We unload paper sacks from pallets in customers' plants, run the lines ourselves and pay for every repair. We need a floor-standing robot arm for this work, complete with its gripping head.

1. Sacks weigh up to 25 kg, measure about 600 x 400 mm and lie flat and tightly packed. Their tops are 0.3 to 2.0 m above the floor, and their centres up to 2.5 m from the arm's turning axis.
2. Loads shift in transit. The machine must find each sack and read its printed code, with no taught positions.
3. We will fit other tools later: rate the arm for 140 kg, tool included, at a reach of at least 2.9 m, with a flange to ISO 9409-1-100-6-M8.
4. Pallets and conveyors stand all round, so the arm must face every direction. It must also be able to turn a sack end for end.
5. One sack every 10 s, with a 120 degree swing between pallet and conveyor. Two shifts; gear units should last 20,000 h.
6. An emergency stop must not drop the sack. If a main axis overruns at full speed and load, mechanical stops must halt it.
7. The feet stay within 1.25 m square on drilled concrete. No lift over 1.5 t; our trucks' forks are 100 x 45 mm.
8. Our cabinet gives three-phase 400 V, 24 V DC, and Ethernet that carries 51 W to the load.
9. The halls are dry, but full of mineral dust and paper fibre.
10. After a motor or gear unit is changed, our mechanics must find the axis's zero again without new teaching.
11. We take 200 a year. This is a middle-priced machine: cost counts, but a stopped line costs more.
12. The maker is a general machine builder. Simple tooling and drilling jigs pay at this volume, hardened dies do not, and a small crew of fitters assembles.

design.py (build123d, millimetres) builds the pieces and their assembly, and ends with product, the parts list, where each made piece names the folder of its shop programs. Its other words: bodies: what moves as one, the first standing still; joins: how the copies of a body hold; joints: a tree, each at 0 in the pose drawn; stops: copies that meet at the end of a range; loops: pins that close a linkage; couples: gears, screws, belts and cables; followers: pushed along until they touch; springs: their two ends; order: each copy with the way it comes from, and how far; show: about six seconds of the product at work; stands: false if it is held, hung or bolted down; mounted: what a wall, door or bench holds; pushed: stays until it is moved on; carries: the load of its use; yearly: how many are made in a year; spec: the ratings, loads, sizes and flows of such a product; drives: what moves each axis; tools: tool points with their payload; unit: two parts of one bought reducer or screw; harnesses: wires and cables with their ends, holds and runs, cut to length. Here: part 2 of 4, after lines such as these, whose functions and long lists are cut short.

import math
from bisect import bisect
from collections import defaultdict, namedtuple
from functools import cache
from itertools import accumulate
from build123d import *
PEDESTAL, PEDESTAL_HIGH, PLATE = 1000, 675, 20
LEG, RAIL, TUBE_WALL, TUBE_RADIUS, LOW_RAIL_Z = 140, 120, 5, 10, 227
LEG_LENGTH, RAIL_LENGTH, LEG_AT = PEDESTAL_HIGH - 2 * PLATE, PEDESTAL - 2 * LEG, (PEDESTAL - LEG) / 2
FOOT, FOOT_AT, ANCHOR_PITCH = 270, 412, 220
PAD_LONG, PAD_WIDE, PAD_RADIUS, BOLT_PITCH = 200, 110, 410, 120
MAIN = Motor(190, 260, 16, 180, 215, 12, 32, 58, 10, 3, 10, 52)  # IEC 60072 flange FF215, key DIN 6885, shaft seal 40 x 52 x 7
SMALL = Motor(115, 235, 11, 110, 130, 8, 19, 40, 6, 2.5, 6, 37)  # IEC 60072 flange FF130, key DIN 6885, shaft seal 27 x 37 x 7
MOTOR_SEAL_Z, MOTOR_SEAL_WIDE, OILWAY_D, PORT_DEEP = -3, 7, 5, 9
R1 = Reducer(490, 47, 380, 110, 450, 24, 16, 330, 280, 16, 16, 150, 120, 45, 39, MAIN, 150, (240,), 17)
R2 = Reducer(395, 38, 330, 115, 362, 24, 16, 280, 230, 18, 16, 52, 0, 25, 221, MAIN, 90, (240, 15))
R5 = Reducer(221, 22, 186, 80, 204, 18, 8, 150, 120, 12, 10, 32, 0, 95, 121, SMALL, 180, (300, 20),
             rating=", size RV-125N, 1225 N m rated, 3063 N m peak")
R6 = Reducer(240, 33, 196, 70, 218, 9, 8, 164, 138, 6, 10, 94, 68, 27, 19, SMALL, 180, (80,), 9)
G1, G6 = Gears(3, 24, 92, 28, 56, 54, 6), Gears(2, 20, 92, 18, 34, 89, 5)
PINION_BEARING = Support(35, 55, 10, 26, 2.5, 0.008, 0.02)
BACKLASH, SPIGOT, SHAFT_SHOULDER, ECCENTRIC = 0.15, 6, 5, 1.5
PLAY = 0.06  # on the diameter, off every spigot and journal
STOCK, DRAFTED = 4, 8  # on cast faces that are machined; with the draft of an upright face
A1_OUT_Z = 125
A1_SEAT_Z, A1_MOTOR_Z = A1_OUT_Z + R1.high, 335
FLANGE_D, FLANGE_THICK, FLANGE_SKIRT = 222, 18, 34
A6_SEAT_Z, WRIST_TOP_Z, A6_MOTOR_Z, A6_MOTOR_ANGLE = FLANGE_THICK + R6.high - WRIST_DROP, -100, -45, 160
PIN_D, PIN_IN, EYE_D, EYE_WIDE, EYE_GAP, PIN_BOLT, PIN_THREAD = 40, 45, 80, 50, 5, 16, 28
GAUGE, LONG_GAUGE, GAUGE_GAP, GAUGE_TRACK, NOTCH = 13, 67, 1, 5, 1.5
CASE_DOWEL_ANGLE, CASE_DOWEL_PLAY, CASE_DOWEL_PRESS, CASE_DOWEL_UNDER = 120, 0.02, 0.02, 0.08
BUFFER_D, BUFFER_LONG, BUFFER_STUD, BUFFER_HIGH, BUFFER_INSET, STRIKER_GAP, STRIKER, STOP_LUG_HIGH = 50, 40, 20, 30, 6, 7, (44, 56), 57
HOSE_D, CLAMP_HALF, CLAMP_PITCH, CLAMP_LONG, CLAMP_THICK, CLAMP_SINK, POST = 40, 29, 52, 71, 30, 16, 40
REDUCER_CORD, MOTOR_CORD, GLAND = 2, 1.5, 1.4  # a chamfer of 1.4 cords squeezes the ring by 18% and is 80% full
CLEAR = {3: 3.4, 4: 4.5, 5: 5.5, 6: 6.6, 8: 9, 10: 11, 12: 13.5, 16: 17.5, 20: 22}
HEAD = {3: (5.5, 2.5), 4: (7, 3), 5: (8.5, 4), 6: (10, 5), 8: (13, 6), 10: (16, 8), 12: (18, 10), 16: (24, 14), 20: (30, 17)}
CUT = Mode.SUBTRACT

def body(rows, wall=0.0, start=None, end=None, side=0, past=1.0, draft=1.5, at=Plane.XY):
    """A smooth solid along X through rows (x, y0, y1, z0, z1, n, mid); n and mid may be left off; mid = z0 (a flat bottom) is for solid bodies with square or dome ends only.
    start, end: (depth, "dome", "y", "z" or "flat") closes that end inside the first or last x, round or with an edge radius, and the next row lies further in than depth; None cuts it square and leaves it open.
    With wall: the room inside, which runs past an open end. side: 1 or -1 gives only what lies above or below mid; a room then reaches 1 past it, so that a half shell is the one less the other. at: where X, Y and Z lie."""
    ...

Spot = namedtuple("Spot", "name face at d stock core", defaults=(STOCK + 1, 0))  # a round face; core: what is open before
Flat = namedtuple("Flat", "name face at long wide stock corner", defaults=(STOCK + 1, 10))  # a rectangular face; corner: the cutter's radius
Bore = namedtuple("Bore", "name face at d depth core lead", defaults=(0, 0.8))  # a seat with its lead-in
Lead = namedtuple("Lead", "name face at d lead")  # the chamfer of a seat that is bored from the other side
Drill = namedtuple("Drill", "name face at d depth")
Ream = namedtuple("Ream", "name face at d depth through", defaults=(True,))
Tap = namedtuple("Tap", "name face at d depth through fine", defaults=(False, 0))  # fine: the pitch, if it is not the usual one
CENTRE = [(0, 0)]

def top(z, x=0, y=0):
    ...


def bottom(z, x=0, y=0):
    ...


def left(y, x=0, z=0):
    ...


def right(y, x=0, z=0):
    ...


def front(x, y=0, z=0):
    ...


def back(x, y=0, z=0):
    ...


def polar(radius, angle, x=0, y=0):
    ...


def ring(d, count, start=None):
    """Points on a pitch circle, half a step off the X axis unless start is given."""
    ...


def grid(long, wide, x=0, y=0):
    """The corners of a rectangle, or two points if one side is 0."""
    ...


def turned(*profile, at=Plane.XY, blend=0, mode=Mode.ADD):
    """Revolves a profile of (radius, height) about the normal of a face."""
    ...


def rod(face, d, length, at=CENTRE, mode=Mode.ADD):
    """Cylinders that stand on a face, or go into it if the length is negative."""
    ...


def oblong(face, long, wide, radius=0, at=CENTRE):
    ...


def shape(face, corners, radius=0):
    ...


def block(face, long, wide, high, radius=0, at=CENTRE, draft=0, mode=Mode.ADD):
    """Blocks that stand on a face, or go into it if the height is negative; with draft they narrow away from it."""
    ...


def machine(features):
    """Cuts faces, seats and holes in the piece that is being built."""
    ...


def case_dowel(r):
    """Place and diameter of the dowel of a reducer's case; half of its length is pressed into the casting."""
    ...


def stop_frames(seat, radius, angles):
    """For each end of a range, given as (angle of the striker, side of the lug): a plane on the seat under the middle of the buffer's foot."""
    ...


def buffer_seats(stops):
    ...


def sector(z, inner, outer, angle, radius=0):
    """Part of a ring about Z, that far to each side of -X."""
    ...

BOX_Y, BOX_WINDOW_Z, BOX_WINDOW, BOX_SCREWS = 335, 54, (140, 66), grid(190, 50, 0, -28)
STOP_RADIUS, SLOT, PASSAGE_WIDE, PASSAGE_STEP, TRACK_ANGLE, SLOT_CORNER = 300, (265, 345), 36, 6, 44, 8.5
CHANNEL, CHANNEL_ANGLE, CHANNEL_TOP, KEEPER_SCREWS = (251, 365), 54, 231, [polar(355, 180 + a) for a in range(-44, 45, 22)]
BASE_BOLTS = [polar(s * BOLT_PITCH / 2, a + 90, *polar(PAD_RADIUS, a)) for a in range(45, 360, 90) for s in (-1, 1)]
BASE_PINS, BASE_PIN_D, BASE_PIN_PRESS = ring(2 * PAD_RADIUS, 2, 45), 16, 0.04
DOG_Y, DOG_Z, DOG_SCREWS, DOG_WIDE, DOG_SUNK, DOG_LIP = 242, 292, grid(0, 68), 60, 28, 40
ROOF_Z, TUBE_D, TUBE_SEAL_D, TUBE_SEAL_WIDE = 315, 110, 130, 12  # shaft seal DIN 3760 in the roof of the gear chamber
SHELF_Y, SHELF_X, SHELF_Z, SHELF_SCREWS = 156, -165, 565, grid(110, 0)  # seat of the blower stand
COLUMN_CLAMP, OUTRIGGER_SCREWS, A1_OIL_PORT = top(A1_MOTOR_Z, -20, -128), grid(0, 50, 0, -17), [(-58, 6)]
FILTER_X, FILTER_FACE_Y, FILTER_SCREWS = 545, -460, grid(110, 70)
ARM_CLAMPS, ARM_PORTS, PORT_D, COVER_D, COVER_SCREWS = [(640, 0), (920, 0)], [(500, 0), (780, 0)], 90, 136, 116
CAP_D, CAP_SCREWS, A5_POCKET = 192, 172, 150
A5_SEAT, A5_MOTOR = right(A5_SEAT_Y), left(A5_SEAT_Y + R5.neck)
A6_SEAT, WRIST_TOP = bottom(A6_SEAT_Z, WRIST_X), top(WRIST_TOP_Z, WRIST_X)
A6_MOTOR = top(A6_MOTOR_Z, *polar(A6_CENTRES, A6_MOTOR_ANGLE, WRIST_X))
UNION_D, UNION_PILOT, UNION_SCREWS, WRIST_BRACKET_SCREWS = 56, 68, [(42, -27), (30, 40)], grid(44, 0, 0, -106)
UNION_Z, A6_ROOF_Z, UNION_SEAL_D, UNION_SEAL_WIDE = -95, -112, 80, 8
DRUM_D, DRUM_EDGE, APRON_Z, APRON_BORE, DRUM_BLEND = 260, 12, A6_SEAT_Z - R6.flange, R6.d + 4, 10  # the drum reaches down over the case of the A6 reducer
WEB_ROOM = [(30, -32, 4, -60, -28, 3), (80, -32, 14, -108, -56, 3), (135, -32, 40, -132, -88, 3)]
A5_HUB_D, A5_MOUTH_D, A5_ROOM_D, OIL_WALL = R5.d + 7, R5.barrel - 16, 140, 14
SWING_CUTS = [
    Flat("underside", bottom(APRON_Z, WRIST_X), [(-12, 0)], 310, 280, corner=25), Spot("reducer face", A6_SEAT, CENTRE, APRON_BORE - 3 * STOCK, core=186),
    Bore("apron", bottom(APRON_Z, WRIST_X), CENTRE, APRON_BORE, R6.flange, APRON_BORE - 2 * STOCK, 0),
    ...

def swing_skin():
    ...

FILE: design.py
@cache
def swing_rooms():
    with BuildPart() as rooms:
        add(body(WEB_ROOM))
        rod(A5_SEAT, A5_ROOM_D + 2 * OIL_WALL, -R5.neck, mode=CUT)  # the web's room ends blind, and drains into A6
        block(A6_MOTOR.offset(-25), 96, 106, -65, 20, [(-8, 2)])
        block(A6_MOTOR, 120, 74, -69, 36, [(23, 0)], mode=CUT)  # a sleeve, whose one bore leads the pinion's bearing from the motor face down to its place
        turned((0, -50), (93, -50), (93, STOCK), (APRON_BORE / 2 - STOCK, STOCK), (APRON_BORE / 2 - STOCK, R6.flange + STOCK), (APRON_BORE / 2 - STOCK - 2, 70), (0, 70), at=A6_SEAT)
        block(Plane(A6_SEAT.location * Rot(0, 0, R6.ports[0]) * Pos(APRON_BORE / 2, 0, R6.flange + STOCK)), 40, 28, -R6.flange + 2, 6, draft=3)  # way to the oil plug
        rod(WRIST_TOP.offset(40), UNION_PILOT - 2 * STOCK, -70)
        rod(A6_MOTOR.offset(40), 50, -147)
        turned((0, 40), (A5_MOUTH_D / 2, 40), (A5_MOUTH_D / 2 - 1, -10), (A5_ROOM_D / 2 - 1, -26), (A5_ROOM_D / 2 - 2, -55), (43, -72), (43, -R5.neck - 40), (0, -R5.neck - 40), at=A5_SEAT, blend=4)
    return rooms.part


def make_swing_frame():
    with BuildPart() as frame:
        add(swing_skin())
        add(swing_rooms(), mode=CUT)
        machine(SWING_CUTS)
    return frame.part


# Pedestal. The pads are faced, drilled and reamed together after welding
ANCHORS, PAD_STOCK, LIFTING_HOLES = grid(ANCHOR_PITCH, ANCHOR_PITCH), 2, [(60, -320), (-60, 320)]
HAND_HOLE = 220  # opens the room under the base, and its conduit clamp, from below
PAD_CUTS = [Flat("seat", top(PLATE), CENTRE, PAD_WIDE + 20, PAD_LONG + 20, PAD_STOCK), Drill("bolts", top(PLATE), grid(0, BOLT_PITCH), CLEAR[20], PLATE), Ream("pin", top(PLATE), CENTRE, BASE_PIN_D, PLATE)]
TOP_PLATE_CUTS = [Drill("bolts", top(PLATE), BASE_BOLTS, CLEAR[20], PLATE)]  # in line with the pads: the base's screws go through to nuts under the plate


def square_tube(side, length):
    with BuildPart() as tube:
        block(Plane.XY, side, side, length, TUBE_RADIUS)
        block(Plane.XY, side - 2 * TUBE_WALL, side - 2 * TUBE_WALL, length, TUBE_RADIUS - TUBE_WALL, mode=CUT)
    return tube.part


def plate(long, wide, thick, radius, cuts, at=CENTRE):
    with BuildPart() as blank:
        block(Plane.XY, long, wide, thick, radius, at)
        machine(cuts)
    return blank.part


def disc(d, thick, cuts):
    with BuildPart() as blank:
        rod(Plane.XY, d, thick)
        machine(cuts)
    return blank.part


def holes(thick, at, d):
    return Drill("holes", top(thick), at, d, thick)


def make_leg():
    return square_tube(LEG, LEG_LENGTH)


def make_rail():
    return square_tube(RAIL, RAIL_LENGTH)


def make_top_plate():
    tips = holes(PLATE, ring(2 * PAD_RADIUS, 4), 26)  # room for the tip of the reamer
    return plate(PEDESTAL, PEDESTAL, PLATE, TUBE_RADIUS, [*TOP_PLATE_CUTS, tips, holes(PLATE, LIFTING_HOLES, 40), holes(PLATE, CENTRE, HAND_HOLE)])


def make_foot_plate():
    return plate(FOOT, FOOT, PLATE, 10, [holes(PLATE, ANCHORS + CENTRE, 20)])  # the middle hole vents the leg


def make_pad():
    return plate(PAD_WIDE, PAD_LONG, PLATE, 10, PAD_CUTS)


def diamond_pin(d, length, press, under=0):
    """Its upper half is relieved along X, the line to the round pin or pilot, so that it only clocks the piece."""
    with BuildPart() as pin:
        add(dowel(d - under, length))
        add(dowel(d + press, length / 2))
        for side in (-1, 1):
            extrude(shape(top(length / 2), [(side * u * d / 16, v * d / 16) for u, v in ((0, -10), (12, -10), (12, 10), (0, 10), (6, 0))]), length / 2, dir=(0, 0, 1), mode=CUT)
    return pin.part


# Junction box behind the base
BOX_WIDE, BOX_DEEP, BOX_LOW, BOX_HIGH, BOX_WALL, BOX_FLOOR = 270, 300, 4, 135, 12, 20
BOX_MIDDLE, BOX_REAR = BOX_Y + BOX_DEEP / 2, left(BOX_Y + BOX_DEEP)
BOX_CLAMPS, LID_SCREWS, LID_THICK = grid(72, 0, 0, BOX_Y + 34), grid(BOX_WIDE - 13, BOX_DEEP - 90) + grid(0, BOX_DEEP - BOX_WALL), 3
GASKET, GASKET_FITTED, WINDOW_SEAL, BOX_EARTH, POST_COLLAR = 2, 1.6, (164, 78, 10), grid(200, 0, 0, BOX_Y + 134), 8
LID_GASKET, LID_GASKET_FITTED = 3, 1.95  # closed-cell sponge, which the thin lid squeezes between its screws too
SCREEN_CLAMPS, SCREEN_D, SMALL_SCREEN_D, SHIELD_HIGH, SHIELD_THICK, DATA_PLUG = grid(72, 0, 0, BOX_Y + 68), 20, 16, 20, 2, (-66, 29)
BOARD, BOARD_Y, BOARD_SCREWS, BOARD_THICK = (220, 104), BOX_Y + 225, grid(204, 80), 1.6
SOCKETS = dict(zip(("A1", "A2", "A3", "A5", "A6", "blower", "data", "camera", "tool"), [(x, -68) for x in (-84, -42, 0, 42, 84)] + [(x, -106) for x in (-63, -21, 21, 63)]))
EARTH_AT, RESOLVER_PLUGS = (103, -106), {"A1": -60, "A2": -30, "A3": 0, "A5": 30, "A6": 60}
BOX_CUTS = [
    Flat("rim", top(BOX_HIGH, 0, BOX_MIDDLE), CENTRE, BOX_WIDE + 30, BOX_DEEP + 30, DRAFTED, 25), Tap("lid screws", top(BOX_HIGH, 0, BOX_MIDDLE), LID_SCREWS, 6, 11),
    Flat("clamp pad", top(BOX_FLOOR), [(0, BOX_CLAMPS[0][1] + 21)], 164, 84), Tap("clamp screws", top(BOX_FLOOR), [p for at in BOX_CLAMPS + SCREEN_CLAMPS for p in grid(CLAMP_PITCH, 0, *at)], 6, 10),
    Spot("board bosses", top(BOX_FLOOR, 0, BOARD_Y), BOARD_SCREWS, 20), Tap("board screws", top(BOX_FLOOR, 0, BOARD_Y), BOARD_SCREWS, 4, 10),
    Spot("earth boss", top(BOX_FLOOR), BOX_EARTH, 20), Tap("earth post", top(BOX_FLOOR), BOX_EARTH, 6, 10),
    Flat("front", right(BOX_Y, 0, 70), CENTRE, BOX_WIDE + 30, 170, DRAFTED, 25), Drill("fixing holes", right(BOX_Y, 0, BOX_WINDOW_Z), [(u, -v) for u, v in BOX_SCREWS], CLEAR[8], BOX_WALL + 1),
    Flat("rear", BOX_REAR, [(0, -70)], BOX_WIDE + 30, 170, DRAFTED, 25), Tap("sockets", BOX_REAR, list(SOCKETS.values()), 25, BOX_WALL + 1, True),
    Tap("earth", BOX_REAR, [EARTH_AT], 8, BOX_WALL + 1, True)]


def box_skin():
    with BuildPart() as box:
        block(top(BOX_HIGH + STOCK, 0, BOX_MIDDLE), BOX_WIDE + 2, BOX_DEEP + 11, BOX_LOW - BOX_HIGH - STOCK, 18, draft=1.2)
    return box.part


def box_rooms():
    with BuildPart() as rooms:
        block(top(BOX_LOW + 8, 0, BOX_MIDDLE), BOX_WIDE - 2 * BOX_WALL - 2, BOX_DEEP - 2 * BOX_WALL, BOX_HIGH + 30, 10)
        fillet(rooms.edges().group_by(Axis.Z)[0], 4)
        block(top(BOX_FLOOR + STOCK), 152, 70, -20, 6, [(0, BOX_CLAMPS[0][1] + 19)], mode=CUT)
        rod(top(BOX_FLOOR + STOCK, 0, BOARD_Y), 10, -20, BOARD_SCREWS, CUT)
        rod(top(BOX_FLOOR + STOCK), 16, -20, BOX_EARTH, CUT)
        block(left(BOX_Y - 40, 0, BOX_WINDOW_Z), *BOX_WINDOW, 40 + BOX_WALL + 1, 10)
    return rooms.part


def make_junction_box():
    with BuildPart() as box:
        add(box_skin())
        add(box_rooms(), mode=CUT)
        machine(BOX_CUTS)
    return box.part


def make_box_lid():
    return plate(BOX_WIDE + 2, BOX_DEEP, LID_THICK, 14, [holes(LID_THICK, LID_SCREWS, CLEAR[6])])


def make_lid_gasket():
    with BuildPart() as gasket:
        block(Plane.XY, BOX_WIDE + 2, BOX_DEEP, LID_GASKET, 14)
        block(Plane.XY, BOX_WIDE - 2 * BOX_WALL - 6, BOX_DEEP - 2 * BOX_WALL - 4, LID_GASKET, 10, mode=CUT)
        machine([holes(LID_GASKET, LID_SCREWS, CLEAR[6])])
    return gasket.part


def make_window_seal():
    """The two conduit clamps squeeze it against the wall by 30%."""
    return plate(*WINDOW_SEAL, 6, [holes(WINDOW_SEAL[2], [(x, 0) for x, _ in BOX_CLAMPS], HOSE_D)], [(0, BOX_FLOOR + CLAMP_HALF - BOX_WINDOW_Z - 1)])


def make_earth_post():
    """A stud with a collar; its nut and toothed washer clamp a ring terminal."""
    with BuildPart() as post:
        turned((0, -8), (3, -8), (3, 0), (7, 0), (7, POST_COLLAR), (3, POST_COLLAR), (3, POST_COLLAR + 8), (0, POST_COLLAR + 8))
        rod(top(POST_COLLAR + 1), 11, 1)
        with BuildSketch(top(POST_COLLAR + 2)):
            RegularPolygon(5, 6, major_radius=False)
        extrude(amount=5)
    return post.part


def make_resolver_board():
    return plate(*BOARD, BOARD_THICK, 0, [holes(BOARD_THICK, BOARD_SCREWS, 4.3)])


def make_board_shield():
    """Parts the board from the motor leads above it."""
    return plate(*BOARD, SHIELD_THICK, 4, [holes(SHIELD_THICK, BOARD_SCREWS, CLEAR[4]), holes(SHIELD_THICK, [DATA_PLUG], 28)])


# Sliding stop of A1: the dog pushes the block along the base's channel, so that the column turns past 180 degrees.
# In an overrun the honeycomb folds up between its steel plates, at an even force and without spreading, and is renewed: 68 x 50 mm at 25 MPa give 85 kN,
# and 97 of its 139 mm take 8.2 kJ. With 140 kg at full reach and 125 degrees/s the axis brings 7.5 kJ (3130 kg m2). Block, plates and keeper
BLOCK_ANGLE, BLOCK_WIDE, BLOCK_HIGH, STOP_PLATE, STOP_PLATE_WIDE, KEEPER_WIDE, KEEPER_THICK = 16, 68, 50, 16, SLOT[1] - SLOT[0] - 0.8, 36, 4
BLOCK_ENDS = [Plane(Rot(0, 0, side * BLOCK_ANGLE) * face(side * STOP_PLATE, -sum(SLOT) / 2, BLOCK_HIGH / 2).location) for face, side in ((right, 1), (left, -1))]
FINGER = [STOP_RADIUS - DOG_Y + side * 15 for side in (-1, 1)]
DOG, DOG_SEAT = [(0, -51), (FINGER[0], -51), (FINGER[0], -104), (FINGER[1], -104), (FINGER[1], -51), (46, 56), (0, 56)], 34
DOG_CUTS = [Spot("counterbores", left(DOG_SEAT), DOG_SCREWS, 33, FINGER[1] - DOG_SEAT), Drill("screw holes", left(DOG_SEAT), DOG_SCREWS, CLEAR[20], DOG_SEAT)]


def make_stop_block():
    with BuildPart() as stop:
        block(top(0, -STOP_RADIUS), BLOCK_WIDE, STOP_RADIUS, BLOCK_HIGH)
        for face in BLOCK_ENDS:
            split(bisect_by=face, keep=Keep.BOTTOM)
    return stop.part


def stop_plate_outline():
    return oblong(left(0, 0, STOP_PLATE / 2), STOP_PLATE_WIDE, STOP_PLATE, 7.5)


def make_stop_plate():
    with BuildPart() as shoe:
        extrude(stop_plate_outline(), BLOCK_HIGH / 2, both=True)
    return shoe.part


def make_stop_keeper():
    with BuildPart() as keeper:
        extrude(sector(0, CHANNEL[1] - KEEPER_WIDE, CHANNEL[1], CHANNEL_ANGLE - 4, 5), KEEPER_THICK, dir=(0, 0, 1))
        machine([holes(KEEPER_THICK, KEEPER_SCREWS, CLEAR[6])])
    return keeper.part


def dog_outline():
    with BuildSketch(front(0)) as side:
        Polygon(*DOG, align=None)
        fillet(side.vertices().sort_by_distance((*DOG[1], 0))[0], 11)
    return side.sketch


def make_stop_dog():
    with BuildPart() as dog:
        extrude(dog_outline(), (DOG_WIDE - PLAY) / 2, both=True)
        machine(DOG_CUTS)
    return dog.part


# Buffer block of A2, behind the shoulder, under three screws of the reducer's case. X runs outward from the axis
BUFFER_BLOCK_ANGLE, BUFFER_BLOCK_SPAN, BUFFER_BLOCK_HIGH, BUFFER_BLOCK_SEAT, BUFFER_BLOCK_BACK, A2_BUFFER_RADIUS = 187.5, 46, 70, 45, 222, 198
A2_STOPS = stop_frames(top(14), A2_BUFFER_RADIUS, ((-BUFFER_BLOCK_SPAN, 1), (BUFFER_BLOCK_SPAN, -1)))
BUFFER_BLOCK_SCREWS = [polar(R2.circle / 2, k * 360 / R2.count) for k in (-1, 0, 1)]
BUFFER_BLOCK_CUTS = [Spot("counterbores", top(BUFFER_BLOCK_SEAT), BUFFER_BLOCK_SCREWS, 26, BUFFER_BLOCK_HIGH - BUFFER_BLOCK_SEAT), holes(BUFFER_BLOCK_SEAT, BUFFER_BLOCK_SCREWS, CLEAR[R2.screw]),
                     *[Tap("buffer studs", face, CENTRE, 10, BUFFER_STUD + 1) for face in buffer_seats(A2_STOPS)]]


def buffer_block_outline():
    inner, outer = [(p.X, p.Y) for p in (A2_STOPS[1][0].from_local_coords((u, 0)) for u in (-55, 28))]
    half = [inner, outer, (BUFFER_BLOCK_BACK, outer[1] - 18)]
    with BuildSketch() as side:
        Polygon(*half[::-1], *[(x, -y) for x, y in half], align=None)
        Circle(R2.barrel / 2 + 0.5, mode=CUT)
        fillet(side.vertices(), 3)
    return side.sketch


def make_buffer_block():
    with BuildPart() as holder:
        extrude(buffer_block_outline(), BUFFER_BLOCK_HIGH, dir=(0, 0, 1))
        machine(BUFFER_BLOCK_CUTS)
    return holder.part


SOCKET_RISE, SOCKET_REACH = 21, 24


def sleeve(inner, outer, low, high):
    with BuildPart() as part:
        turned((inner, low), (outer, low), (outer, high), (inner, high))
    return part.part


def stations(m):
    """Along a motor: the stator's two ends, the brake's, the joint of the cap and the resolver's two ends."""
    return [-round(share * m.length) for share in (0.13, 0.6, 0.64, 0.76, 0.77, 0.88, 0.96)]


def radii(m):
    """Of a motor: journal, bearing, air gap and stator."""
    return m.shaft / 2 + 4, m.shaft + 2, round(0.24 * m.square), round(0.39 * m.square)


def socket_seats(m):
    """Power and resolver sockets, which swivel on the motor's +Y side."""
    return [left(m.square / 2 - 5, x, -round(share * m.length)).location for x, share in ((-16, 0.69), (16, 0.85))]


def fluted(m, z, length):
    """The square body, with its corners fluted for the flange screws."""
    with BuildSketch(top(z)) as profile:
        Rectangle(m.square - 10, m.square - 10)
        Circle(m.circle / 2 + 2, mode=Mode.INTERSECT)
        with Locations(*ring(m.circle, 4)):
            Circle(m.screw, mode=CUT)
    extrude(profile.sketch, -length)


def motor_housing(m):
    (start, _, _, _, joint, *_), (journal, bearing, _, stator) = stations(m), radii(m)
    with BuildPart() as housing:
        block(Plane.XY, m.square, m.square, -m.flange, 1.6 * m.screw)
        turned((0, 0), ((m.pilot - PLAY) / 2, 0), ((m.pilot - PLAY) / 2, 3.7), (m.pilot / 2 - 0.3, 4), (0, 4))
        fluted(m, -m.flange, -joint - m.flange)
        turned((0, 4), (journal + 0.5, 4), (journal + 0.5, -6), (bearing, -6), (bearing, -22), (stator, -22), (stator, joint), (0, joint), mode=CUT)
        rod(top(MOTOR_SEAL_Z), m.seal, MOTOR_SEAL_WIDE, mode=CUT)
        rod(Plane.XY, CLEAR[m.screw], -m.flange, ring(m.circle, 4), CUT)
    return housing.part


def motor_cap(m):
    (*_, joint, _, end), (_, bearing, *_) = stations(m), radii(m)
    with BuildPart() as cap:
        fluted(m, joint, round(0.16 * m.length))
        turned((0, joint), (0.36 * m.square, joint), (0.36 * m.square, 8 - m.length), (0.36 * m.square - 8, -m.length), (0, -m.length))
        rod(top(joint), 2 * bearing, end - joint - 4, mode=CUT)
    return cap.part


def motor_rotor(m):
    (start, stop, _, _, joint, _, end), (journal, _, gap, _) = stations(m), radii(m)
    shaft, journal = (m.shaft - PLAY / 2) / 2, journal - PLAY / 2
    with BuildPart() as rotor:
        turned((0, m.shaft_length), (shaft - 1, m.shaft_length), (shaft, m.shaft_length - 1), (shaft, SHAFT_SHOULDER), (journal, SHAFT_SHOULDER), (journal, -20.1), (journal + 3, -20.1),
               (journal + 3, start), (gap - 0.8, start), (gap - 0.8, stop), (journal + 3, stop), (journal + 3, joint + 0.1), (journal, joint + 0.1), (journal, end), (0, end))
        block(top(12, m.shaft / 2), 2 * m.key_high, m.key - PLAY / 2, m.shaft_length - 16)
        machine([Tap("end", top(m.shaft_length), CENTRE, m.end_screw, 24)])
    return rotor.part


def motor_stator(m):
    return sleeve(*radii(m)[2:], *stations(m)[1::-1])

def motor_brake(m):
    return sleeve(radii(m)[0] + 3.5, radii(m)[3], *stations(m)[3:1:-1])


def motor_resolver(m):
    return sleeve(radii(m)[0] + 0.5, radii(m)[1], *stations(m)[:4:-1])


def motor_bearing(m):
    return sleeve(*radii(m)[:2], -14, 0)


def motor_seal(m):
    """It keeps the gear oil from the bearing, the winding and the dry brake."""
    return sleeve(radii(m)[0] - PLAY / 2, m.seal / 2, MOTOR_SEAL_Z, MOTOR_SEAL_Z + MOTOR_SEAL_WIDE)


def make_motor_socket():
    """Angled M23 receptacle; its mouth faces +X."""
    with BuildPart() as socket:
        block(Plane.XY, 26, 26, 4, 3)
        rod(Plane.XY, 22, SOCKET_RISE)
        rod(front(-13, 0, SOCKET_RISE), 26, 13 + SOCKET_REACH)
    return socket.part


# Cycloidal reducers; the hollow ones share their oil with the spur stage. The case's seat is z = 0 and the carrier faces +Z. Teeth, pins and rollers are left plain

def races(r):
    """Of the main bearings: inner, middle and outer radius, width, and where the two begin."""
    wide = round(0.16 * r.high)
    inner = r.carrier / 2 - round(0.4 * wide)
    return inner, inner + round(0.7 * wide), inner + wide, wide, round(0.12 * r.high), round(0.6 * r.high)


def crank_circle(r):
    return (r.carrier + r.sun) / 2


def crank_d(r):
    return round((r.carrier - r.sun) / 6)


def rim_port(r, angle):
    """A spot-faced port in the rim of the case, for an oil plug."""
    return Plane(Rot(0, 0, angle) * front(r.d / 2 - 2, 0, r.flange / 2).location)


def oilway(r, angle):
    """Drilled at a slant from behind the rear main bearing to the bottom of a port: where it starts, and its length."""
    _, _, outer, _, rear, _ = races(r)
    start = Vector(*polar(outer, angle), (rear - SPIGOT) / 2)
    run = rim_port(r, angle).offset(-PORT_DEEP).origin - start
    return Plane(start, z_dir=run).offset(-OILWAY_D / 2), run.length + OILWAY_D


def reducer_case(r):
    _, middle, outer, wide, rear, ahead = races(r)
    pilot, end, (dowel_at, dowel_d, dowel_long) = (r.barrel - PLAY) / 2, r.high - SPIGOT - 5, case_dowel(r)
    with BuildPart() as case:
        turned((outer, -SPIGOT), (pilot - 1, -SPIGOT), (pilot, 1 - SPIGOT), (pilot, 0), (r.d / 2, 0), (r.d / 2, r.flange - 1), (r.d / 2 - 1, r.flange), (r.barrel / 2, r.flange),
               (r.barrel / 2, end), (outer, end), (outer, ahead), (middle, ahead), (middle, rear + wide), (outer, rear + wide))
        machine([holes(r.flange, ring(r.circle, r.count), CLEAR[r.screw]), Bore("dowel hole", bottom(0), [(x, -y) for x, y in dowel_at], dowel_d + CASE_DOWEL_PLAY, dowel_long / 2 + 1, lead=0.5),
                 *[f for a in r.ports for f in (Spot("port", rim_port(r, a), CENTRE, 18), Tap("port", rim_port(r, a), CENTRE, 8, PORT_DEEP))]])
        for face, length in (oilway(r, a) for a in r.ports):
            rod(face, OILWAY_D, length, mode=CUT)
        radius, high = (r.barrel / 2, end) if r in (R2, R6) else (r.d / 2, r.flange)
        block(Plane(Rot(0, 0, r.notch) * Pos(radius, 0, high) * Rot(0, 0, 45)), NOTCH * math.sqrt(2), NOTCH * math.sqrt(2), -2 * GAUGE_TRACK, mode=CUT)  # mastering notch
        if r.sink:
            rod(top(r.flange), HEAD[r.screw][0] + 2, -r.sink, ring(r.circle, r.count), CUT)
    return case.part


def reducer_carrier(r):
    inner, _, _, wide, rear, ahead = races(r)
    seat, rim, bore = inner - PLAY / 2, (r.carrier - PLAY) / 2, r.sun / 2 + 6
    with BuildPart() as carrier:
        turned((bore, 4), (rim, 4), (rim, rear - 0.05), (seat, rear - 0.05), (seat, rear + wide), (bore, rear + wide))
        turned((r.hollow / 2, ahead), (seat, ahead), (seat, ahead + wide + 0.05), (rim, ahead + wide + 0.05), (rim, r.high - 1), (rim - 1, r.high), (r.hollow / 2, r.high))
        rod(top(rear + wide), crank_d(r), ahead - rear - wide, ring(crank_circle(r), 3))
        rod(top(4), crank_d(r) - 4, ahead, ring(crank_circle(r), 3, 0), CUT)
        rod(top(r.high), r.out_screw, -round(1.9 * r.out_screw), ring(r.out_circle, r.out_count), CUT)
        if r.hollow:
            machine([Lead("tube seat", top(r.high), CENTRE, r.hollow, GLAND * REDUCER_CORD)])
        if r is R1:
            machine([Tap("tube screws", top(r.high), TUBE_SCREWS, 5, 12)])
    return carrier.part


def disc_width(r):
    _, _, _, wide, rear, ahead = races(r)
    return (ahead - rear - wide) / 2


def cycloid_disc(r):
    """About the reducer's axis; the second disc is the first turned over."""
    with BuildPart() as wheel:
        rod(top(0.25), 2 * (races(r)[1] - ECCENTRIC) - 0.4, disc_width(r) - 0.5, [(0, ECCENTRIC)])
        rod(Plane.XY, r.sun + 12, disc_width(r), mode=CUT)
        rod(Plane.XY, crank_d(r) + 2, disc_width(r), ring(crank_circle(r), 3), CUT)
        rod(top(0, 0, ECCENTRIC), crank_d(r), disc_width(r), ring(crank_circle(r), 3, 0), CUT)
    return wheel.part


def crankshaft(r):
    ahead = races(r)[5]
    with BuildPart() as crank:
        rod(top(-5), crank_circle(r) - r.sun - 0.6, 8)  # planet gear
        rod(top(3), crank_d(r) - 4, ahead + 1)
        for side in (-1, 1):
            rod(top(ahead - disc_width(r), 0, side * ECCENTRIC), crank_d(r), side * disc_width(r))
    return crank.part


def wheel_screws(r):
    return ring((r.sun + r.hollow) / 2 + 1, 6)


def reducer_input(r):
    _, _, _, wide, rear, _ = races(r)
    m, shaft, start = r.motor, (r.sun - PLAY) / 2, -r.neck + (0 if r.hollow else 8)
    with BuildPart() as gear:
        turned((r.hollow / 2, start), (shaft, start), (shaft, rear - 0.1), (shaft - 2, rear - 0.1), (shaft - 2, rear + wide + 0.1), (shaft, rear + wide + 0.1),
               (shaft, rear + wide + 8), (r.hollow / 2, rear + wide + 8))
        if r.hollow:
            rod(top(start), (G1 if r is R1 else G6).screw, 14, wheel_screws(r), CUT)
        else:
            rod(top(start), m.shaft, m.shaft_length - 6, mode=CUT)
            block(top(start, m.shaft / 2), 2 * m.key_high + 0.6, m.key, m.shaft_length - 6, mode=CUT)
    return gear.part


def main_bearing(r):
    inner, _, outer, wide, *_ = races(r)
    return sleeve(inner, outer, 0, wide)


def input_bearing(r):
    *_, wide, rear, _ = races(r)
    return sleeve(r.sun / 2 - 2, r.sun / 2 + 6, rear, rear + wide)


def lip_seal(r):
    _, _, outer, wide, _, ahead = races(r)
    return sleeve(r.carrier / 2, outer, ahead + wide + 1, r.high - SPIGOT - 5)


def stud(d, length, head_d, head_high):
    """A plug, gauge or panel socket: a head on z = 0 and its thread below."""
    with BuildPart() as part:
        turned((0, -length), (d / 2, -length), (d / 2, 0), (head_d / 2, 0), (head_d / 2, head_high - 1), (head_d / 2 - 1, head_high), (0, head_high))
        with BuildSketch(top(head_high)):
            RegularPolygon(0.3 * head_d, 6) if d < 10 else Circle(0.33 * head_d)
        extrude(amount=-0.6 * head_high, mode=CUT)
    return part.part


# Spur stages of the two hollow axes
PRESSURE_ANGLE, WHEEL_RECESS = 20, 3
END_WASHER = {MAIN: 6, SMALL: 4}  # hardened and tempered: each bridges the bore of a pinion, and clamps it to the shoulder of the shaft


def teeth(module, count):
    """An involute gear's outline with a tooth on +X."""
    pitch = module * count / 2
    base, root, tip = pitch * math.cos(math.radians(PRESSURE_ANGLE)), pitch - 1.25 * module, pitch + module
    involute = lambda radius: math.tan(a := math.acos(min(base / radius, 1))) - a
    half = lambda radius: math.degrees((math.pi * module / 2 - BACKLASH) / (2 * pitch) + involute(pitch) - involute(radius))
    steps = [max(base, root) + (tip - max(base, root)) * k / 4 for k in range(5)]
    edges = []
    for k in range(count):
        at, ahead = k * 360 / count, (k + 1) * 360 / count
        for side in (-1, 1):
            edges.append(Edge.make_spline([polar(s, at + side * half(s)) for s in steps]))
            if root < base:
                edges.append(Edge.make_line(polar(root, at + side * half(root)), polar(base, at + side * half(base))))
        edges.append(Edge.make_three_point_arc(polar(tip, at - half(tip)), polar(tip, at), polar(tip, at + half(tip))))
        edges.append(Edge.make_three_point_arc(polar(root, at + half(root)), polar(root, (at + ahead) / 2), polar(root, ahead - half(root))))
    return Face(Wire.combine(edges)[0])


def pinion(g, m, support=None):
    with BuildPart() as gear:
        extrude(teeth(g.module, g.pinion), g.width + 3, dir=(0, 0, 1))
        rod(Plane.XY, g.hub, g.pinion_length)
        if support:
            rod(top(support.at), support.bore + support.tight, support.wide + 1)
        machine([Bore("bore", top(g.pinion_length), CENTRE, m.shaft, g.pinion_length)])
        block(top(0, m.shaft / 2), 2 * m.key_high + 0.6, m.key, g.pinion_length, mode=CUT)  # keyway DIN 6885
    return gear.part


def wheel_holes(g, r):
    return [holes(g.width, wheel_screws(r), CLEAR[g.screw])]


def wheel(g, r):
    with BuildPart() as gear:
        extrude(teeth(g.module, g.wheel), g.width, dir=(0, 0, 1))
        machine([holes(g.width, CENTRE, r.hollow), Bore("recess", bottom(0), CENTRE, r.sun, WHEEL_RECESS), *wheel_holes(g, r)])
    return gear.part


def make_a1_pinion():
    return pinion(G1, MAIN)


def make_a1_wheel():
    return wheel(G1, R1)


def make_a6_pinion():
    return pinion(G6, SMALL, PINION_BEARING)


def make_a6_wheel():
    return wheel(G6, R6)


def make_end_washer():
    return disc(52, END_WASHER[MAIN], [holes(END_WASHER[MAIN], CENTRE, CLEAR[10])])


def make_small_end_washer():
    return disc(28, END_WASHER[SMALL], [holes(END_WASHER[SMALL], CENTRE, CLEAR[6])])


# Turned pieces of the arm, as profiles of (radius, height)
TUBE_BORE, TUBE_FLANGE, TUBE_COLLAR, TUBE_PILOT, TUBE_SCREWS = 100, 160, 12, 10, ring(136, 4)
TUBE_LENGTH = A1_MOTOR_Z - A1_OUT_Z + 8
CLAMP_BLOCK, CLAMP_BLOCK_PITCH = 25, 24  # holds the lower conduit clamps under the tube's collar
CLAMP_BLOCK_SCREWS = grid(0, CLAMP_BLOCK_PITCH, 2 * CLAMP_HALF + CLAMP_BLOCK / 2)
TUBE_CUTS = [Drill("holes", bottom(-TUBE_COLLAR), TUBE_SCREWS, CLEAR[5], TUBE_COLLAR), Tap("clamp block", bottom(-TUBE_COLLAR), CLAMP_BLOCK_SCREWS, 6, TUBE_COLLAR, True)]
UNION_TUBE_D, ROTOR_BORE, UNION_TUBE_FLANGE, UNION_TUBE_COLLAR, UNION_TUBE_PILOT, UNION_TUBE_PRESS = 65, UNION_D + 2, 80, 4, 16, 0.04
UNION_TUBE_LENGTH = A6_ROOF_Z + UNION_SEAL_WIDE + 4 - A6_SEAT_Z + R6.high
PIN_LENGTH, PIN_COLLAR, PIN_PRESS, PIN_NUT = PIN_IN + EYE_GAP + EYE_WIDE + 0.5, 60, 0.05, 20
PIN_NUT_CUTS = [Tap("bolt", top(PIN_NUT), CENTRE, PIN_BOLT, PIN_NUT, True)]


def make_cable_tube():
    """The inner wall of the A1 oil bath. It stands on the fixed carrier with a static O-ring; the shaft seal runs on its top end, above the oil."""
    bore, pilot, wall = TUBE_BORE / 2, (R1.hollow - PLAY) / 2, TUBE_D / 2
    with BuildPart() as tube:
        turned((bore + 4, -TUBE_COLLAR), (TUBE_FLANGE / 2, -TUBE_COLLAR), (TUBE_FLANGE / 2, 0), (pilot, 0), (pilot, TUBE_PILOT - 2), (pilot - 1, TUBE_PILOT), (wall, TUBE_PILOT),
               (wall, TUBE_LENGTH - 6), (wall - 2, TUBE_LENGTH), (bore + 1.5, TUBE_LENGTH), (bore, TUBE_LENGTH - 4), (bore, 4 - TUBE_COLLAR))
        machine(TUBE_CUTS)
    return tube.part


def make_union_tube():
    """The inner wall of the A6 oil bath: pressed into the carrier over a static O-ring, it turns in the roof's shaft seal. The union hangs dry in it, and comes out with the oil left in."""
    bore, pilot, wall, rim = ROTOR_BORE / 2, (R6.hollow + UNION_TUBE_PRESS) / 2, UNION_TUBE_D / 2, UNION_TUBE_FLANGE / 2
    with BuildPart() as tube:
        turned((bore, -UNION_TUBE_COLLAR), (rim, -UNION_TUBE_COLLAR), (rim, 0), (pilot, 0), (pilot, UNION_TUBE_PILOT - 2), (pilot - 0.6, UNION_TUBE_PILOT), (wall, UNION_TUBE_PILOT),
               (wall, UNION_TUBE_LENGTH - 3.5), (wall - 1.8, UNION_TUBE_LENGTH), (bore + 0.6, UNION_TUBE_LENGTH), (bore, UNION_TUBE_LENGTH - 1.5))
    return tube.part


def make_balancer_pin():
    """A bolt through it draws the collar onto the casting with 100 kN, which keeps it seated to 1080 N m; the counterbalance gives 660."""
    bore, seat, journal = CLEAR[PIN_BOLT] / 2, (PIN_D + PIN_PRESS) / 2, (PIN_D - PLAY) / 2
    with BuildPart() as pin:
        turned((bore, 0.5), (seat - 1, 0.5), (seat, 2.5), (seat, PIN_IN), (PIN_COLLAR / 2, PIN_IN), (PIN_COLLAR / 2, PIN_IN + EYE_GAP - 0.2), (journal, PIN_IN + EYE_GAP - 0.2), (journal, PIN_LENGTH - 1),
               (journal - 1, PIN_LENGTH), (bore, PIN_LENGTH))
    return pin.part


def make_pin_nut():
    return plate(55, 55, PIN_NUT, 14, PIN_NUT_CUTS)


# Tool flange ISO 9409-1-100-6-M8: recess 63 H7, dowel 8 H7; the outer register of 125 is left off
FLANGE_RECESS, RECESS_DEEP, FLANGE_SCREWS, FLANGE_DOWEL, SKIRT_BORE, FLANGE_SINK = 63, 6, ring(100, 6), [(50, 0)], R6.barrel + 4, 11
COLLAR_POCKET, COLLAR_POCKET_DEEP = UNION_TUBE_FLANGE + 1, UNION_TUBE_COLLAR + 0.1  # backs the collar of the union's tube
A6_GAUGE = back(-R6.barrel / 2 - GAUGE, 0, FLANGE_THICK + SPIGOT + 5 + GAUGE_TRACK)
FLANGE_CUTS = [Tap("gauge", A6_GAUGE, CENTRE, 8, 12, True), Spot("counterbores", bottom(FLANGE_SINK), ring(R6.out_circle, R6.out_count), 18, FLANGE_SINK),
               Drill("carrier screws", bottom(FLANGE_SINK), ring(R6.out_circle, R6.out_count), CLEAR[R6.out_screw], FLANGE_THICK - FLANGE_SINK),
               Tap("tool screws", bottom(0), FLANGE_SCREWS, 8, FLANGE_THICK, True), Ream("dowel", bottom(0), FLANGE_DOWEL, 8, FLANGE_THICK)]


def make_tool_flange():
    step, high, floor = FLANGE_THICK + SPIGOT - 1, FLANGE_THICK + FLANGE_SKIRT, FLANGE_THICK - COLLAR_POCKET_DEEP
    with BuildPart() as flange:
        turned((FLANGE_RECESS / 2 + 1, 0), (FLANGE_D / 2 - 2, 0), (FLANGE_D / 2, 2), (FLANGE_D / 2, high), (SKIRT_BORE / 2, high), (SKIRT_BORE / 2, step), (R6.carrier / 2 + 1, step),
               (R6.carrier / 2, step - 1), (R6.carrier / 2, FLANGE_THICK), (COLLAR_POCKET / 2, FLANGE_THICK), (COLLAR_POCKET / 2, floor), (ROTOR_BORE / 2, floor),
               (ROTOR_BORE / 2, RECESS_DEEP), (FLANGE_RECESS / 2, RECESS_DEEP), (FLANGE_RECESS / 2, 1))
        machine(FLANGE_CUTS)
    return flange.part


# Covers and brackets. A bent one is (thickness, inner radius, width, middle line in X and Z)
COVER_THICK, SHELF_THICK = 3, 8
WRIST_CLAMP, OUTRIGGER_CLAMP = Plane(Pos(-72, -175, SHELF_THICK) * Rot(0, 0, -25)), Plane(Pos(0, -116, SHELF_THICK) * Rot(0, 0, 35))
OUTRIGGER_CUTS = [holes(SHELF_THICK, OUTRIGGER_SCREWS, CLEAR[8]), Tap("clamp screws", OUTRIGGER_CLAMP, grid(CLAMP_PITCH, 0), 6, SHELF_THICK, True)]
Bent = namedtuple("Bent", "thick radius wide line")
ELBOW_BRACKET, ELBOW_CLAMP_HIGH = Bent(8, 12, 72, [(-28, 4), (CLAMP_HALF + 4, 4), (CLAMP_HALF + 4, 162)]), 145
ELBOW_CUTS = [holes(8, grid(0, 40), CLEAR[8]), Tap("clamp screws", front(CLAMP_HALF + 8, 0, ELBOW_CLAMP_HIGH), grid(CLAMP_PITCH, 0), 6, 8, True)]
FILTER_D, FILTER_LONG, FILTER_OFF, FILTER_BANDS, FILTER_LUG = 176, 255, 140, 125, 85
FILTER_BRACKET = Bent(3, 3, 170, [(-FILTER_D / 2 - 1.5, 105), (-FILTER_D / 2 - 1.5, 1.5), (FILTER_D / 2 + 1.5, 1.5), (FILTER_D / 2 + 1.5, 105)])
FILTER_SIDES = [face(side * (FILTER_D / 2 + 3), 0, FILTER_LUG) for face, side in ((front, 1), (back, -1))]
FILTER_CUTS = [holes(3, [(v, u) for u, v in FILTER_SCREWS], CLEAR[8]), *[Drill("filter screws", face, grid(FILTER_BANDS, 0), CLEAR[6], 3) for face in FILTER_SIDES]]
STAND_HIGH, STAND_WEB, STAND_EAR, STAND_CLAMP_Z = 112, 44, 165, 55
STAND = Bent(8, 12, 170, [(-30, 4), (STAND_WEB, 4), (STAND_WEB, STAND_HIGH - 4), (250, STAND_HIGH - 4)])
EAR_FACE, EAR = front(STAND_WEB - 4, STAND_EAR - 40, STAND_CLAMP_Z), (160, 44, 6)
BLOWER_FEET, BLOWER_AT = grid(110, 140), 170
STAND_CUTS = [holes(8, [(v, u) for u, v in SHELF_SCREWS], CLEAR[12]), Tap("blower screws", top(STAND_HIGH, BLOWER_AT), BLOWER_FEET, 8, 8, True),
              Tap("clamp screws", front(STAND_WEB + 4, STAND_EAR, STAND_CLAMP_Z), grid(CLAMP_PITCH, 0), 6, 8, True),
              Tap("earth post", front(STAND_WEB + 4, STAND_EAR - 60, STAND_CLAMP_Z), CENTRE, 6, 8, True)]
SHELF_CUTS = [holes(SHELF_THICK, WRIST_BRACKET_SCREWS, CLEAR[6]), Tap("clamp screws", WRIST_CLAMP, grid(CLAMP_PITCH, 0), 6, SHELF_THICK, True)]


def strip(bent):
    with BuildSketch(Plane.XZ) as profile:
        with BuildLine():
            FilletPolyline(*bent.line, radius=bent.radius + bent.thick / 2)
        trace(line_width=bent.thick)
    extrude(profile.sketch, bent.wide / 2, both=True)


def make_elbow_bracket():
    with BuildPart() as bracket:
        strip(ELBOW_BRACKET)
        machine(ELBOW_CUTS)
    return bracket.part


def make_filter_bracket():
    with BuildPart() as bracket:
        strip(FILTER_BRACKET)
        machine(FILTER_CUTS)
    return bracket.part


def make_blower_stand():
    with BuildPart() as stand:
        strip(STAND)
        block(EAR_FACE, *EAR[:2], STAND.thick, EAR[2])
        machine(STAND_CUTS)
    return stand.part


def make_wrist_shelf():
    with BuildPart() as shelf:
        extrude(shape(Plane.XY, [(36, -82), (-36, -82), (-36, -122), (-100, -142), (-115, -175), (-45, -208), (36, -130)], 5), SHELF_THICK, dir=(0, 0, 1))
        machine(SHELF_CUTS)
    return shelf.part


def make_outrigger():
    with BuildPart() as arm:
        extrude(shape(Plane.XY, [(28, 24), (-28, 24), (-28, -70), (-42, -123), (-21, -153), (42, -109), (28, -70)], 6), SHELF_THICK, dir=(0, 0, 1))
        machine(OUTRIGGER_CUTS)
    return arm.part


def make_arm_cover():
    return disc(COVER_D, COVER_THICK, [holes(COVER_THICK, ring(COVER_SCREWS, 4), CLEAR[6])])


def make_wrist_cap():
    return disc(CAP_D, COVER_THICK, [holes(COVER_THICK, ring(CAP_SCREWS, 4), CLEAR[6])])


POST_CUTS = [holes(POST, grid(CLAMP_PITCH, 0), CLEAR[6])]
RISER, RISER_THICK = 175, 10
RISER_CUTS = [holes(RISER_THICK, grid(CLAMP_PITCH, 0), CLEAR[6]), Tap("clamp screws", top(RISER_THICK, 0, RISER), grid(CLAMP_PITCH, 0), 6, RISER_THICK, True)]
CLAMP_BLOCK_CUTS = [Tap("clamp screws", top(CLAMP_BLOCK), grid(CLAMP_PITCH, 0), 6, 12),
                    Drill("holes", right(-CLAMP_THICK / 2, 0, CLAMP_BLOCK / 2), grid(CLAMP_BLOCK_PITCH, 0), CLEAR[6], CLAMP_THICK)]


def make_clamp_riser():
    """Carries the upper conduit clamps of A1 on the axis, high behind the shoulder."""
    return plate(CLAMP_LONG, RISER + CLAMP_THICK, RISER_THICK, 4, RISER_CUTS, [(0, RISER / 2)])


def make_clamp_block():
    return plate(CLAMP_LONG, CLAMP_THICK, CLAMP_BLOCK, 0, CLAMP_BLOCK_CUTS)


def make_clamp_post():
    return plate(CLAMP_LONG, CLAMP_THICK, POST, 0, POST_CUTS)


def make_clamp_half(bore=HOSE_D):
    with BuildPart() as half:
        block(Plane.XY, CLAMP_LONG, CLAMP_THICK, CLAMP_HALF, 4)
        rod(left(-CLAMP_THICK, 0, CLAMP_HALF), bore, 2 * CLAMP_THICK, mode=CUT)
        rod(Plane.XY, CLEAR[6], CLAMP_HALF, grid(CLAMP_PITCH, 0), CUT)
        rod(Plane.XY, HEAD[6][0] + 1, CLAMP_SINK, grid(CLAMP_PITCH, 0), CUT)
    return half.part


# Tool frame. Heights are from the flange face.
FRAME_LONG, FRAME_WIDE, FRAME_X, FRAME_HIGH, DECK, CHEEK = 252, 184, 11, 135, 15, 8
FRAME_FRONT = FRAME_X + FRAME_LONG / 2
RODS, ROD_D, ROD_HEAD, STROKE, BUSH_D, BUSH_COLLAR = grid(150, 116), 20, (28, 10), 25, 28, 34
CARRIER_Z, LID_HIGH, ROD_THREAD, ROD_CENTRE, TOOL_SPIGOT = -247, 24, 19, 10, 4
BUSH_HIGH = FRAME_HIGH - 2 * DECK - STROKE - ROD_HEAD[1]
ROD_LENGTH = -CARRIER_Z - DECK - STROKE - ROD_HEAD[1]
SPRING_OUTER, SPRING_WIRE, SPRING_FITTED = 27, 2.5, -CARRIER_Z - FRAME_HIGH
EDGE_PITCH, NOSE_SCREWS, ROTOR_FLAT = 200, grid(130, 0), 25
EDGE_SCREWS, MIDDLE_SCREWS = grid(EDGE_PITCH, 0, FRAME_X), grid(EDGE_PITCH / 3, 0, FRAME_X)  # the cheeks' lower edges have four screws, evenly spaced
DECK_EDGES = left(FRAME_WIDE / 2, 0, DECK / 2), right(-FRAME_WIDE / 2, 0, DECK / 2)
BUSH_PRESS, ROD_PLAY = 0.07, 0.26  # pressing in and chroming leave 0.2 of the play; the rods are tightened while they stand in their bushes
ROD_CUTS = [Drill("spanner holes", top(ROD_LENGTH + ROD_HEAD[1]), grid(18, 0), 4, 5)]
# The landing switch faces a rod's head across 1 mm, and loses it after 10 of the 25 mm of stroke
SENSOR_AT, SENSOR_LONG, SENSOR_REACH = (RODS[0][0], 25), 45, FRAME_WIDE / 2 + CHEEK + RODS[0][1] - ROD_HEAD[0] / 2 - 1
CHEEK_TIE, GUIDE_TIE = (-98, -30), (96, -82)
NIPPLE_Z, NIPPLE_ANGLE, NIPPLE_KNEE, NIPPLE_BEND, NIPPLE_RISE = -68, -90, 100, 90, 35  # the union's outlet points forward and up, along the cheek
MAST, MAST_WALL, MAST_LEAN, BOOM_Z, MAST_X, MAST_TOP = 40, 3, 23, -48, 334, 409
MAST_SCREWS, MAST_FOOT = grid(58, 58), (76, 76)
BOOM_START = FRAME_FRONT + 2 * CHEEK
BOOM_LENGTH, MAST_LENGTH, MITRE = MAST_X - BOOM_START, (MAST_TOP - BOOM_Z) / math.cos(math.radians(MAST_LEAN)), (90 - MAST_LEAN) / 2
EDGE_CUTS = [*[Tap("cheek screws", face, EDGE_SCREWS, 6, 14) for face in DECK_EDGES], Tap("front screws", front(FRAME_FRONT, 0, DECK / 2), NOSE_SCREWS, 6, 14)]
TOOL_PLATE_CUTS = [holes(DECK, FLANGE_SCREWS, CLEAR[8]), Ream("dowel", top(DECK), FLANGE_DOWEL, 8.05, 11, False)]
GUIDE_CUTS = [Bore("bush seats", top(DECK), RODS, BUSH_D, DECK + 0.5), Bore("cable hole", top(DECK), CENTRE, 64, DECK + 0.5), Tap("tie mount", bottom(0), [GUIDE_TIE], 6, DECK, True),
              *[Tap("cheek screws", face, MIDDLE_SCREWS, 6, 14) for face in DECK_EDGES]]
HOSE_CHEEK_CUTS = [Tap("landing switch", top(CHEEK), [SENSOR_AT], 12, CHEEK, True, 1), Tap("tie mount", top(CHEEK), [CHEEK_TIE], 6, CHEEK, True)]
CHEEK_SCREWS, FRONT_SCREWS = grid(EDGE_PITCH, FRAME_HIGH - DECK, FRAME_X) + [(x, (DECK - FRAME_HIGH) / 2) for x, _ in MIDDLE_SCREWS], grid(130, FRAME_HIGH - DECK)
FRONT_CUTS = [holes(CHEEK, FRONT_SCREWS, CLEAR[6]), Tap("mast screws", top(CHEEK, 0, BOOM_Z + FRAME_HIGH / 2), MAST_SCREWS, 6, CHEEK, True)]


def rotor_hole():
    """Its flat turns the rotor of the union."""
    with BuildSketch() as hole:
        Circle(UNION_D / 2 + 0.8)
        with Locations((-ROTOR_FLAT - 0.1, 0)):
            Rectangle(20, 60, align=(Align.MAX, Align.CENTER), mode=CUT)
        fillet(hole.vertices().filter_by(lambda v: v.X < 0), 10)
    return hole.sketch


def make_tool_plate():
    with BuildPart() as deck:
        block(top(0, FRAME_X), FRAME_LONG, FRAME_WIDE, DECK)
        rod(top(DECK), FLANGE_RECESS - PLAY, TOOL_SPIGOT)
        extrude(rotor_hole(), DECK + TOOL_SPIGOT, dir=(0, 0, 1), mode=CUT)
        machine(TOOL_PLATE_CUTS + EDGE_CUTS)
    return deck.part


def make_guide_plate():
    return plate(FRAME_LONG, FRAME_WIDE, DECK, 0, GUIDE_CUTS + EDGE_CUTS, [(FRAME_X, 0)])


def make_cheek(*more):
    return plate(FRAME_LONG + CHEEK, FRAME_HIGH, CHEEK, 3, [holes(CHEEK, CHEEK_SCREWS, CLEAR[6]), *more], [(FRAME_X + CHEEK / 2, 0)])


def make_hose_cheek():
    return make_cheek(holes(CHEEK, [(0, NIPPLE_Z + FRAME_HIGH / 2)], STUB_D + 4), *HOSE_CHEEK_CUTS)


def make_front_plate():
    return plate(FRAME_WIDE - 1, FRAME_HIGH, CHEEK, 3, [*FRONT_CUTS, Flat("window", Plane.XY, [(70, 6)], 24, 80, CHEEK, 4)])


def make_guide_bush():
    seat = (BUSH_D + BUSH_PRESS) / 2
    with BuildPart() as bush:
        turned((ROD_D / 2, -DECK), (seat - 0.5, -DECK), (seat, 1 - DECK), (seat, 0), (BUSH_COLLAR / 2, 0), (BUSH_COLLAR / 2, BUSH_HIGH), (ROD_D / 2, BUSH_HIGH))
    return bush.part


def make_guide_rod():
    shank, head, high = (ROD_D - ROD_PLAY) / 2, ROD_HEAD[0] / 2, ROD_LENGTH + ROD_HEAD[1]
    with BuildPart() as guide:
        turned((0, ROD_CENTRE / 2 / math.tan(math.radians(30))), (ROD_CENTRE / 2, 0), (shank - 1, 0), (shank, 1), (shank, ROD_LENGTH), (head, ROD_LENGTH), (head, high), (0, high))
        machine([Tap("end", bottom(0), CENTRE, 8, ROD_THREAD), *ROD_CUTS])
    return guide.part


def make_spring():  # 35 N each at rest, 83 N at full stroke
    return sleeve(SPRING_OUTER / 2 - SPRING_WIRE, SPRING_OUTER / 2, 0, SPRING_FITTED)


# Suction head. With 60 m3/h drawn through the paper the line loses 8 of the blower's 25 kPa, and the lip holds 770 N; a sack weighs 245 N.
# With the two vents open under 2 kPa (90 N) are left, and the sack drops.
# Friction of 0.5 holds the sack sideways to 10 m/s2; while it carries one, the program keeps the head under 5 m/s2 (A1 at 70 degrees/s at full reach).
BELL_D, BELL_HIGH, BELL_WALL, BELL_BEND, LIP_D, LIP_BORE, LIP_THICK = 244, 92, 3, 8, 300, 240, 20
BELL_Z, GRID_THICK, SPACER = CARRIER_Z - DECK - LID_HIGH, 2, (16, 3, 70)
STUB_AT, STUB_D, STUB_BORE, VENTS, VENT_D, SWITCH_AT = (0, -94), 32, 25, grid(0, 32, 92), 25, (44, -96)
ELBOW_THREAD, ELBOW_KNEE, ELBOW_STUB, ELBOW_SWIVEL = 30, 18, 50, 15
ELBOW_MOUTH, NIPPLE_MOUTH = (Plane(Pos(0, 0, knee) * Rot(bend, 0, 0) * Pos(0, 0, ELBOW_STUB)) for knee, bend in ((ELBOW_KNEE, 45), (NIPPLE_KNEE, NIPPLE_BEND)))
VALVE_X, VALVE_SCREWS, VALVE_HIGH = 113, grid(0, 90, 120), 72
VALVE_SOCKET, SWITCH_SOCKET = (VALVE_X - 47, 14, 24), (0, -94, -32)
CARRIER_CUTS = [holes(DECK, RODS, CLEAR[8]), Tap("valve screws", top(DECK), VALVE_SCREWS, 6, DECK, True)]
BELL_LID_CUTS = [holes(LID_HIGH, RODS, CLEAR[8]), holes(LID_HIGH, VENTS, VENT_D), Tap("hose port", top(LID_HIGH), [STUB_AT], ELBOW_THREAD, LID_HIGH, True),
                 Tap("switch port", top(LID_HIGH), [SWITCH_AT], 10, LID_HIGH, True, 1)]
BELL_CUTS = [Drill("holes", bottom(-BELL_WALL), at, d, BELL_WALL + 1) for at, d in ((RODS, CLEAR[8]), (VENTS, VENT_D), ([STUB_AT], STUB_BORE), ([SWITCH_AT], 6))]


def make_carrier_plate():
    with BuildPart() as carrier:
        with BuildSketch():
            with Locations((21, 0)):
                RectangleRounded(232, 146, 8)
            SlotArc(Edge.make_line(*VENTS), VENT_D, mode=CUT)
        extrude(amount=DECK)
        machine(CARRIER_CUTS)
    return carrier.part


def make_bell_lid():
    with BuildPart() as lid:
        turned((0, 0), (BELL_D / 2, 0), (BELL_D / 2, LID_HIGH - 3), (BELL_D / 2 - 3, LID_HIGH), (0, LID_HIGH))
        machine(BELL_LID_CUTS)
    return lid.part


def make_bell_gasket():
    """A steel washer lies in each screw hole, so that the screws clamp metal and the rubber is squeezed by 20%."""
    return disc(BELL_D - 16, GASKET, [holes(GASKET, f.at, 17 if f.at is RODS else f.d) for f in BELL_CUTS])


def bell_line(off):
    """The bell's inside, or a line that far into its wall. It is drawn with its mouth up."""
    wall, rim = BELL_D / 2 - BELL_WALL + off, BELL_HIGH - BELL_WALL - off
    with BuildLine() as line:
        FilletPolyline((0, -off), (wall, -off), (wall, rim), (LIP_D / 2 - 2, rim), radius=[BELL_BEND + off, BELL_BEND - off])
    return line.line


def make_bell():
    with BuildPart() as bell:
        with BuildSketch(Plane.XZ):
            trace(bell_line(BELL_WALL / 2).edges(), BELL_WALL)
        revolve(axis=Axis.Z)
        machine(BELL_CUTS)
    return bell.part


def make_lip():
    return sleeve(LIP_BORE / 2, LIP_D / 2, 0, LIP_THICK)


def make_grid():  # keeps the sack out of the bell
    openings = CENTRE + ring(64, 6) + ring(128, 12) + [polar(96, a + b) for a in (0, 180) for b in (-18, 0, 18, 60, 80, 100, 120)]
    return disc(BELL_D - 2 * BELL_WALL - 6, GRID_THICK, [holes(GRID_THICK, RODS, CLEAR[8]), holes(GRID_THICK, openings, 25)])


def make_grid_spacer():
    return sleeve(SPACER[0] / 2 - SPACER[1], SPACER[0] / 2, 0, SPACER[2])


def hose_bend(knee, mouth, collar):
    """A swivelling hose tail that keeps its full bore."""
    with BuildLine() as middle:
        FilletPolyline((0, 0, 0), (0, 0, knee), mouth.origin, radius=22)
    with BuildPart() as elbow:
        with BuildSketch():
            Circle(STUB_D / 2)
            Circle(STUB_BORE / 2, mode=CUT)
        sweep(path=middle.line)
        turned((STUB_BORE / 2, -14), (ELBOW_THREAD / 2, -14), (ELBOW_THREAD / 2, 0), (collar / 2, 0), (collar / 2, 7), (STUB_BORE / 2, 7))
    return elbow.part


# Mast and cameras
CAMERA_X, CAMERA_PLATE = MAST_X + round((MAST_TOP - BOOM_Z) * math.tan(math.radians(MAST_LEAN))), 10
Optic = namedtuple("Optic", "x y long wide high screws lenses")  # on the camera plate
STEREO = Optic(12, 32, 86, 206, 110, grid(60, 0, 0, 8), [(0, -78), (0, 70)])
PROJECTOR = Optic(30, -150, 122, 150, 162, grid(0, 120), CENTRE)
READER = Optic(90, -325, 62, 76, 56, grid(0, 64), CENTRE)
LENS_D, READER_LENS, STEREO_SOCKETS, PROJECTOR_SOCKETS = 38, (48, 118), [(0, 80)], grid(0, 50, 0, 0) + [(-30, 45)]
CAMERA_CUTS = [Drill("camera screws", top(CAMERA_PLATE, o.x, o.y), o.screws, CLEAR[6], CAMERA_PLATE) for o in (STEREO, PROJECTOR, READER)]


def mitred(length, start, end):
    """A length of the mast's tube along Z, with its ends sawn at these angles."""
    with BuildPart() as tube:
        block(top(-MAST), MAST, MAST, length + 2 * MAST)
        block(top(-MAST), MAST - 2 * MAST_WALL, MAST - 2 * MAST_WALL, length + 2 * MAST, mode=CUT)
        split(bisect_by=Plane(Rot(0, -start, 0)), keep=Keep.TOP)
        split(bisect_by=Plane(Pos(0, 0, length) * Rot(0, -end, 0)), keep=Keep.BOTTOM)
    return tube.part


MAST_CLAMP, MAST_CLAMP_TURN = back(-MAST / 2, 0, round(MAST_LENGTH) - 62), 42  # behind the mast, where the hose is out of the cameras' view
WELD_PLATE = 10
SADDLE_WIDE, SADDLE_DEEP, SADDLE_WALL, SADDLE_LONG = 45, 40, 2, 70
WELD_PLATE_CUTS = [Tap("clamp screws", top(WELD_PLATE), grid(CLAMP_PITCH, 0), 6, WELD_PLATE, True)]


def make_boom():
    return mitred(BOOM_LENGTH, 0, MITRE)


def make_mast():
    return mitred(MAST_LENGTH, -MITRE, MAST_LEAN)


def make_mast_saddle():
    """A channel round the head of the mast, which stiffens its joint with the camera plate."""
    with BuildPart() as saddle:
        block(top(0, 0, SADDLE_DEEP / 2), SADDLE_WIDE, SADDLE_DEEP, SADDLE_LONG)
        block(top(0, 0, SADDLE_DEEP / 2 + SADDLE_WALL), SADDLE_WIDE - 2 * SADDLE_WALL, SADDLE_DEEP, SADDLE_LONG, mode=CUT)
        split(bisect_by=Plane(Pos(0, 0, SADDLE_LONG) * Rot(-MAST_LEAN, 0, 0)), keep=Keep.BOTTOM)
    return saddle.part


def make_weld_plate():
    return plate(CLAMP_LONG, CLAMP_THICK, WELD_PLATE, 4, WELD_PLATE_CUTS)


def make_mast_foot():
    return plate(*MAST_FOOT, CHEEK, 4, [holes(CHEEK, MAST_SCREWS, CLEAR[6]), holes(CHEEK, CENTRE, 12)])

def make_camera_plate():
    with BuildPart() as deck:
        extrude(shape(Plane.XY, [(-34, 138), (-34, -228), (54, -285), (54, -368), (126, -368), (126, -280), (94, -228), (94, -72), (58, -72), (58, 138)], 6), CAMERA_PLATE, dir=(0, 0, 1))
        for o in (STEREO, PROJECTOR, READER):
            rod(top(0, o.x, o.y), (READER_LENS[0] if o is READER else LENS_D) + 2, CAMERA_PLATE, o.lenses, CUT)
        machine(CAMERA_CUTS)
    return deck.part
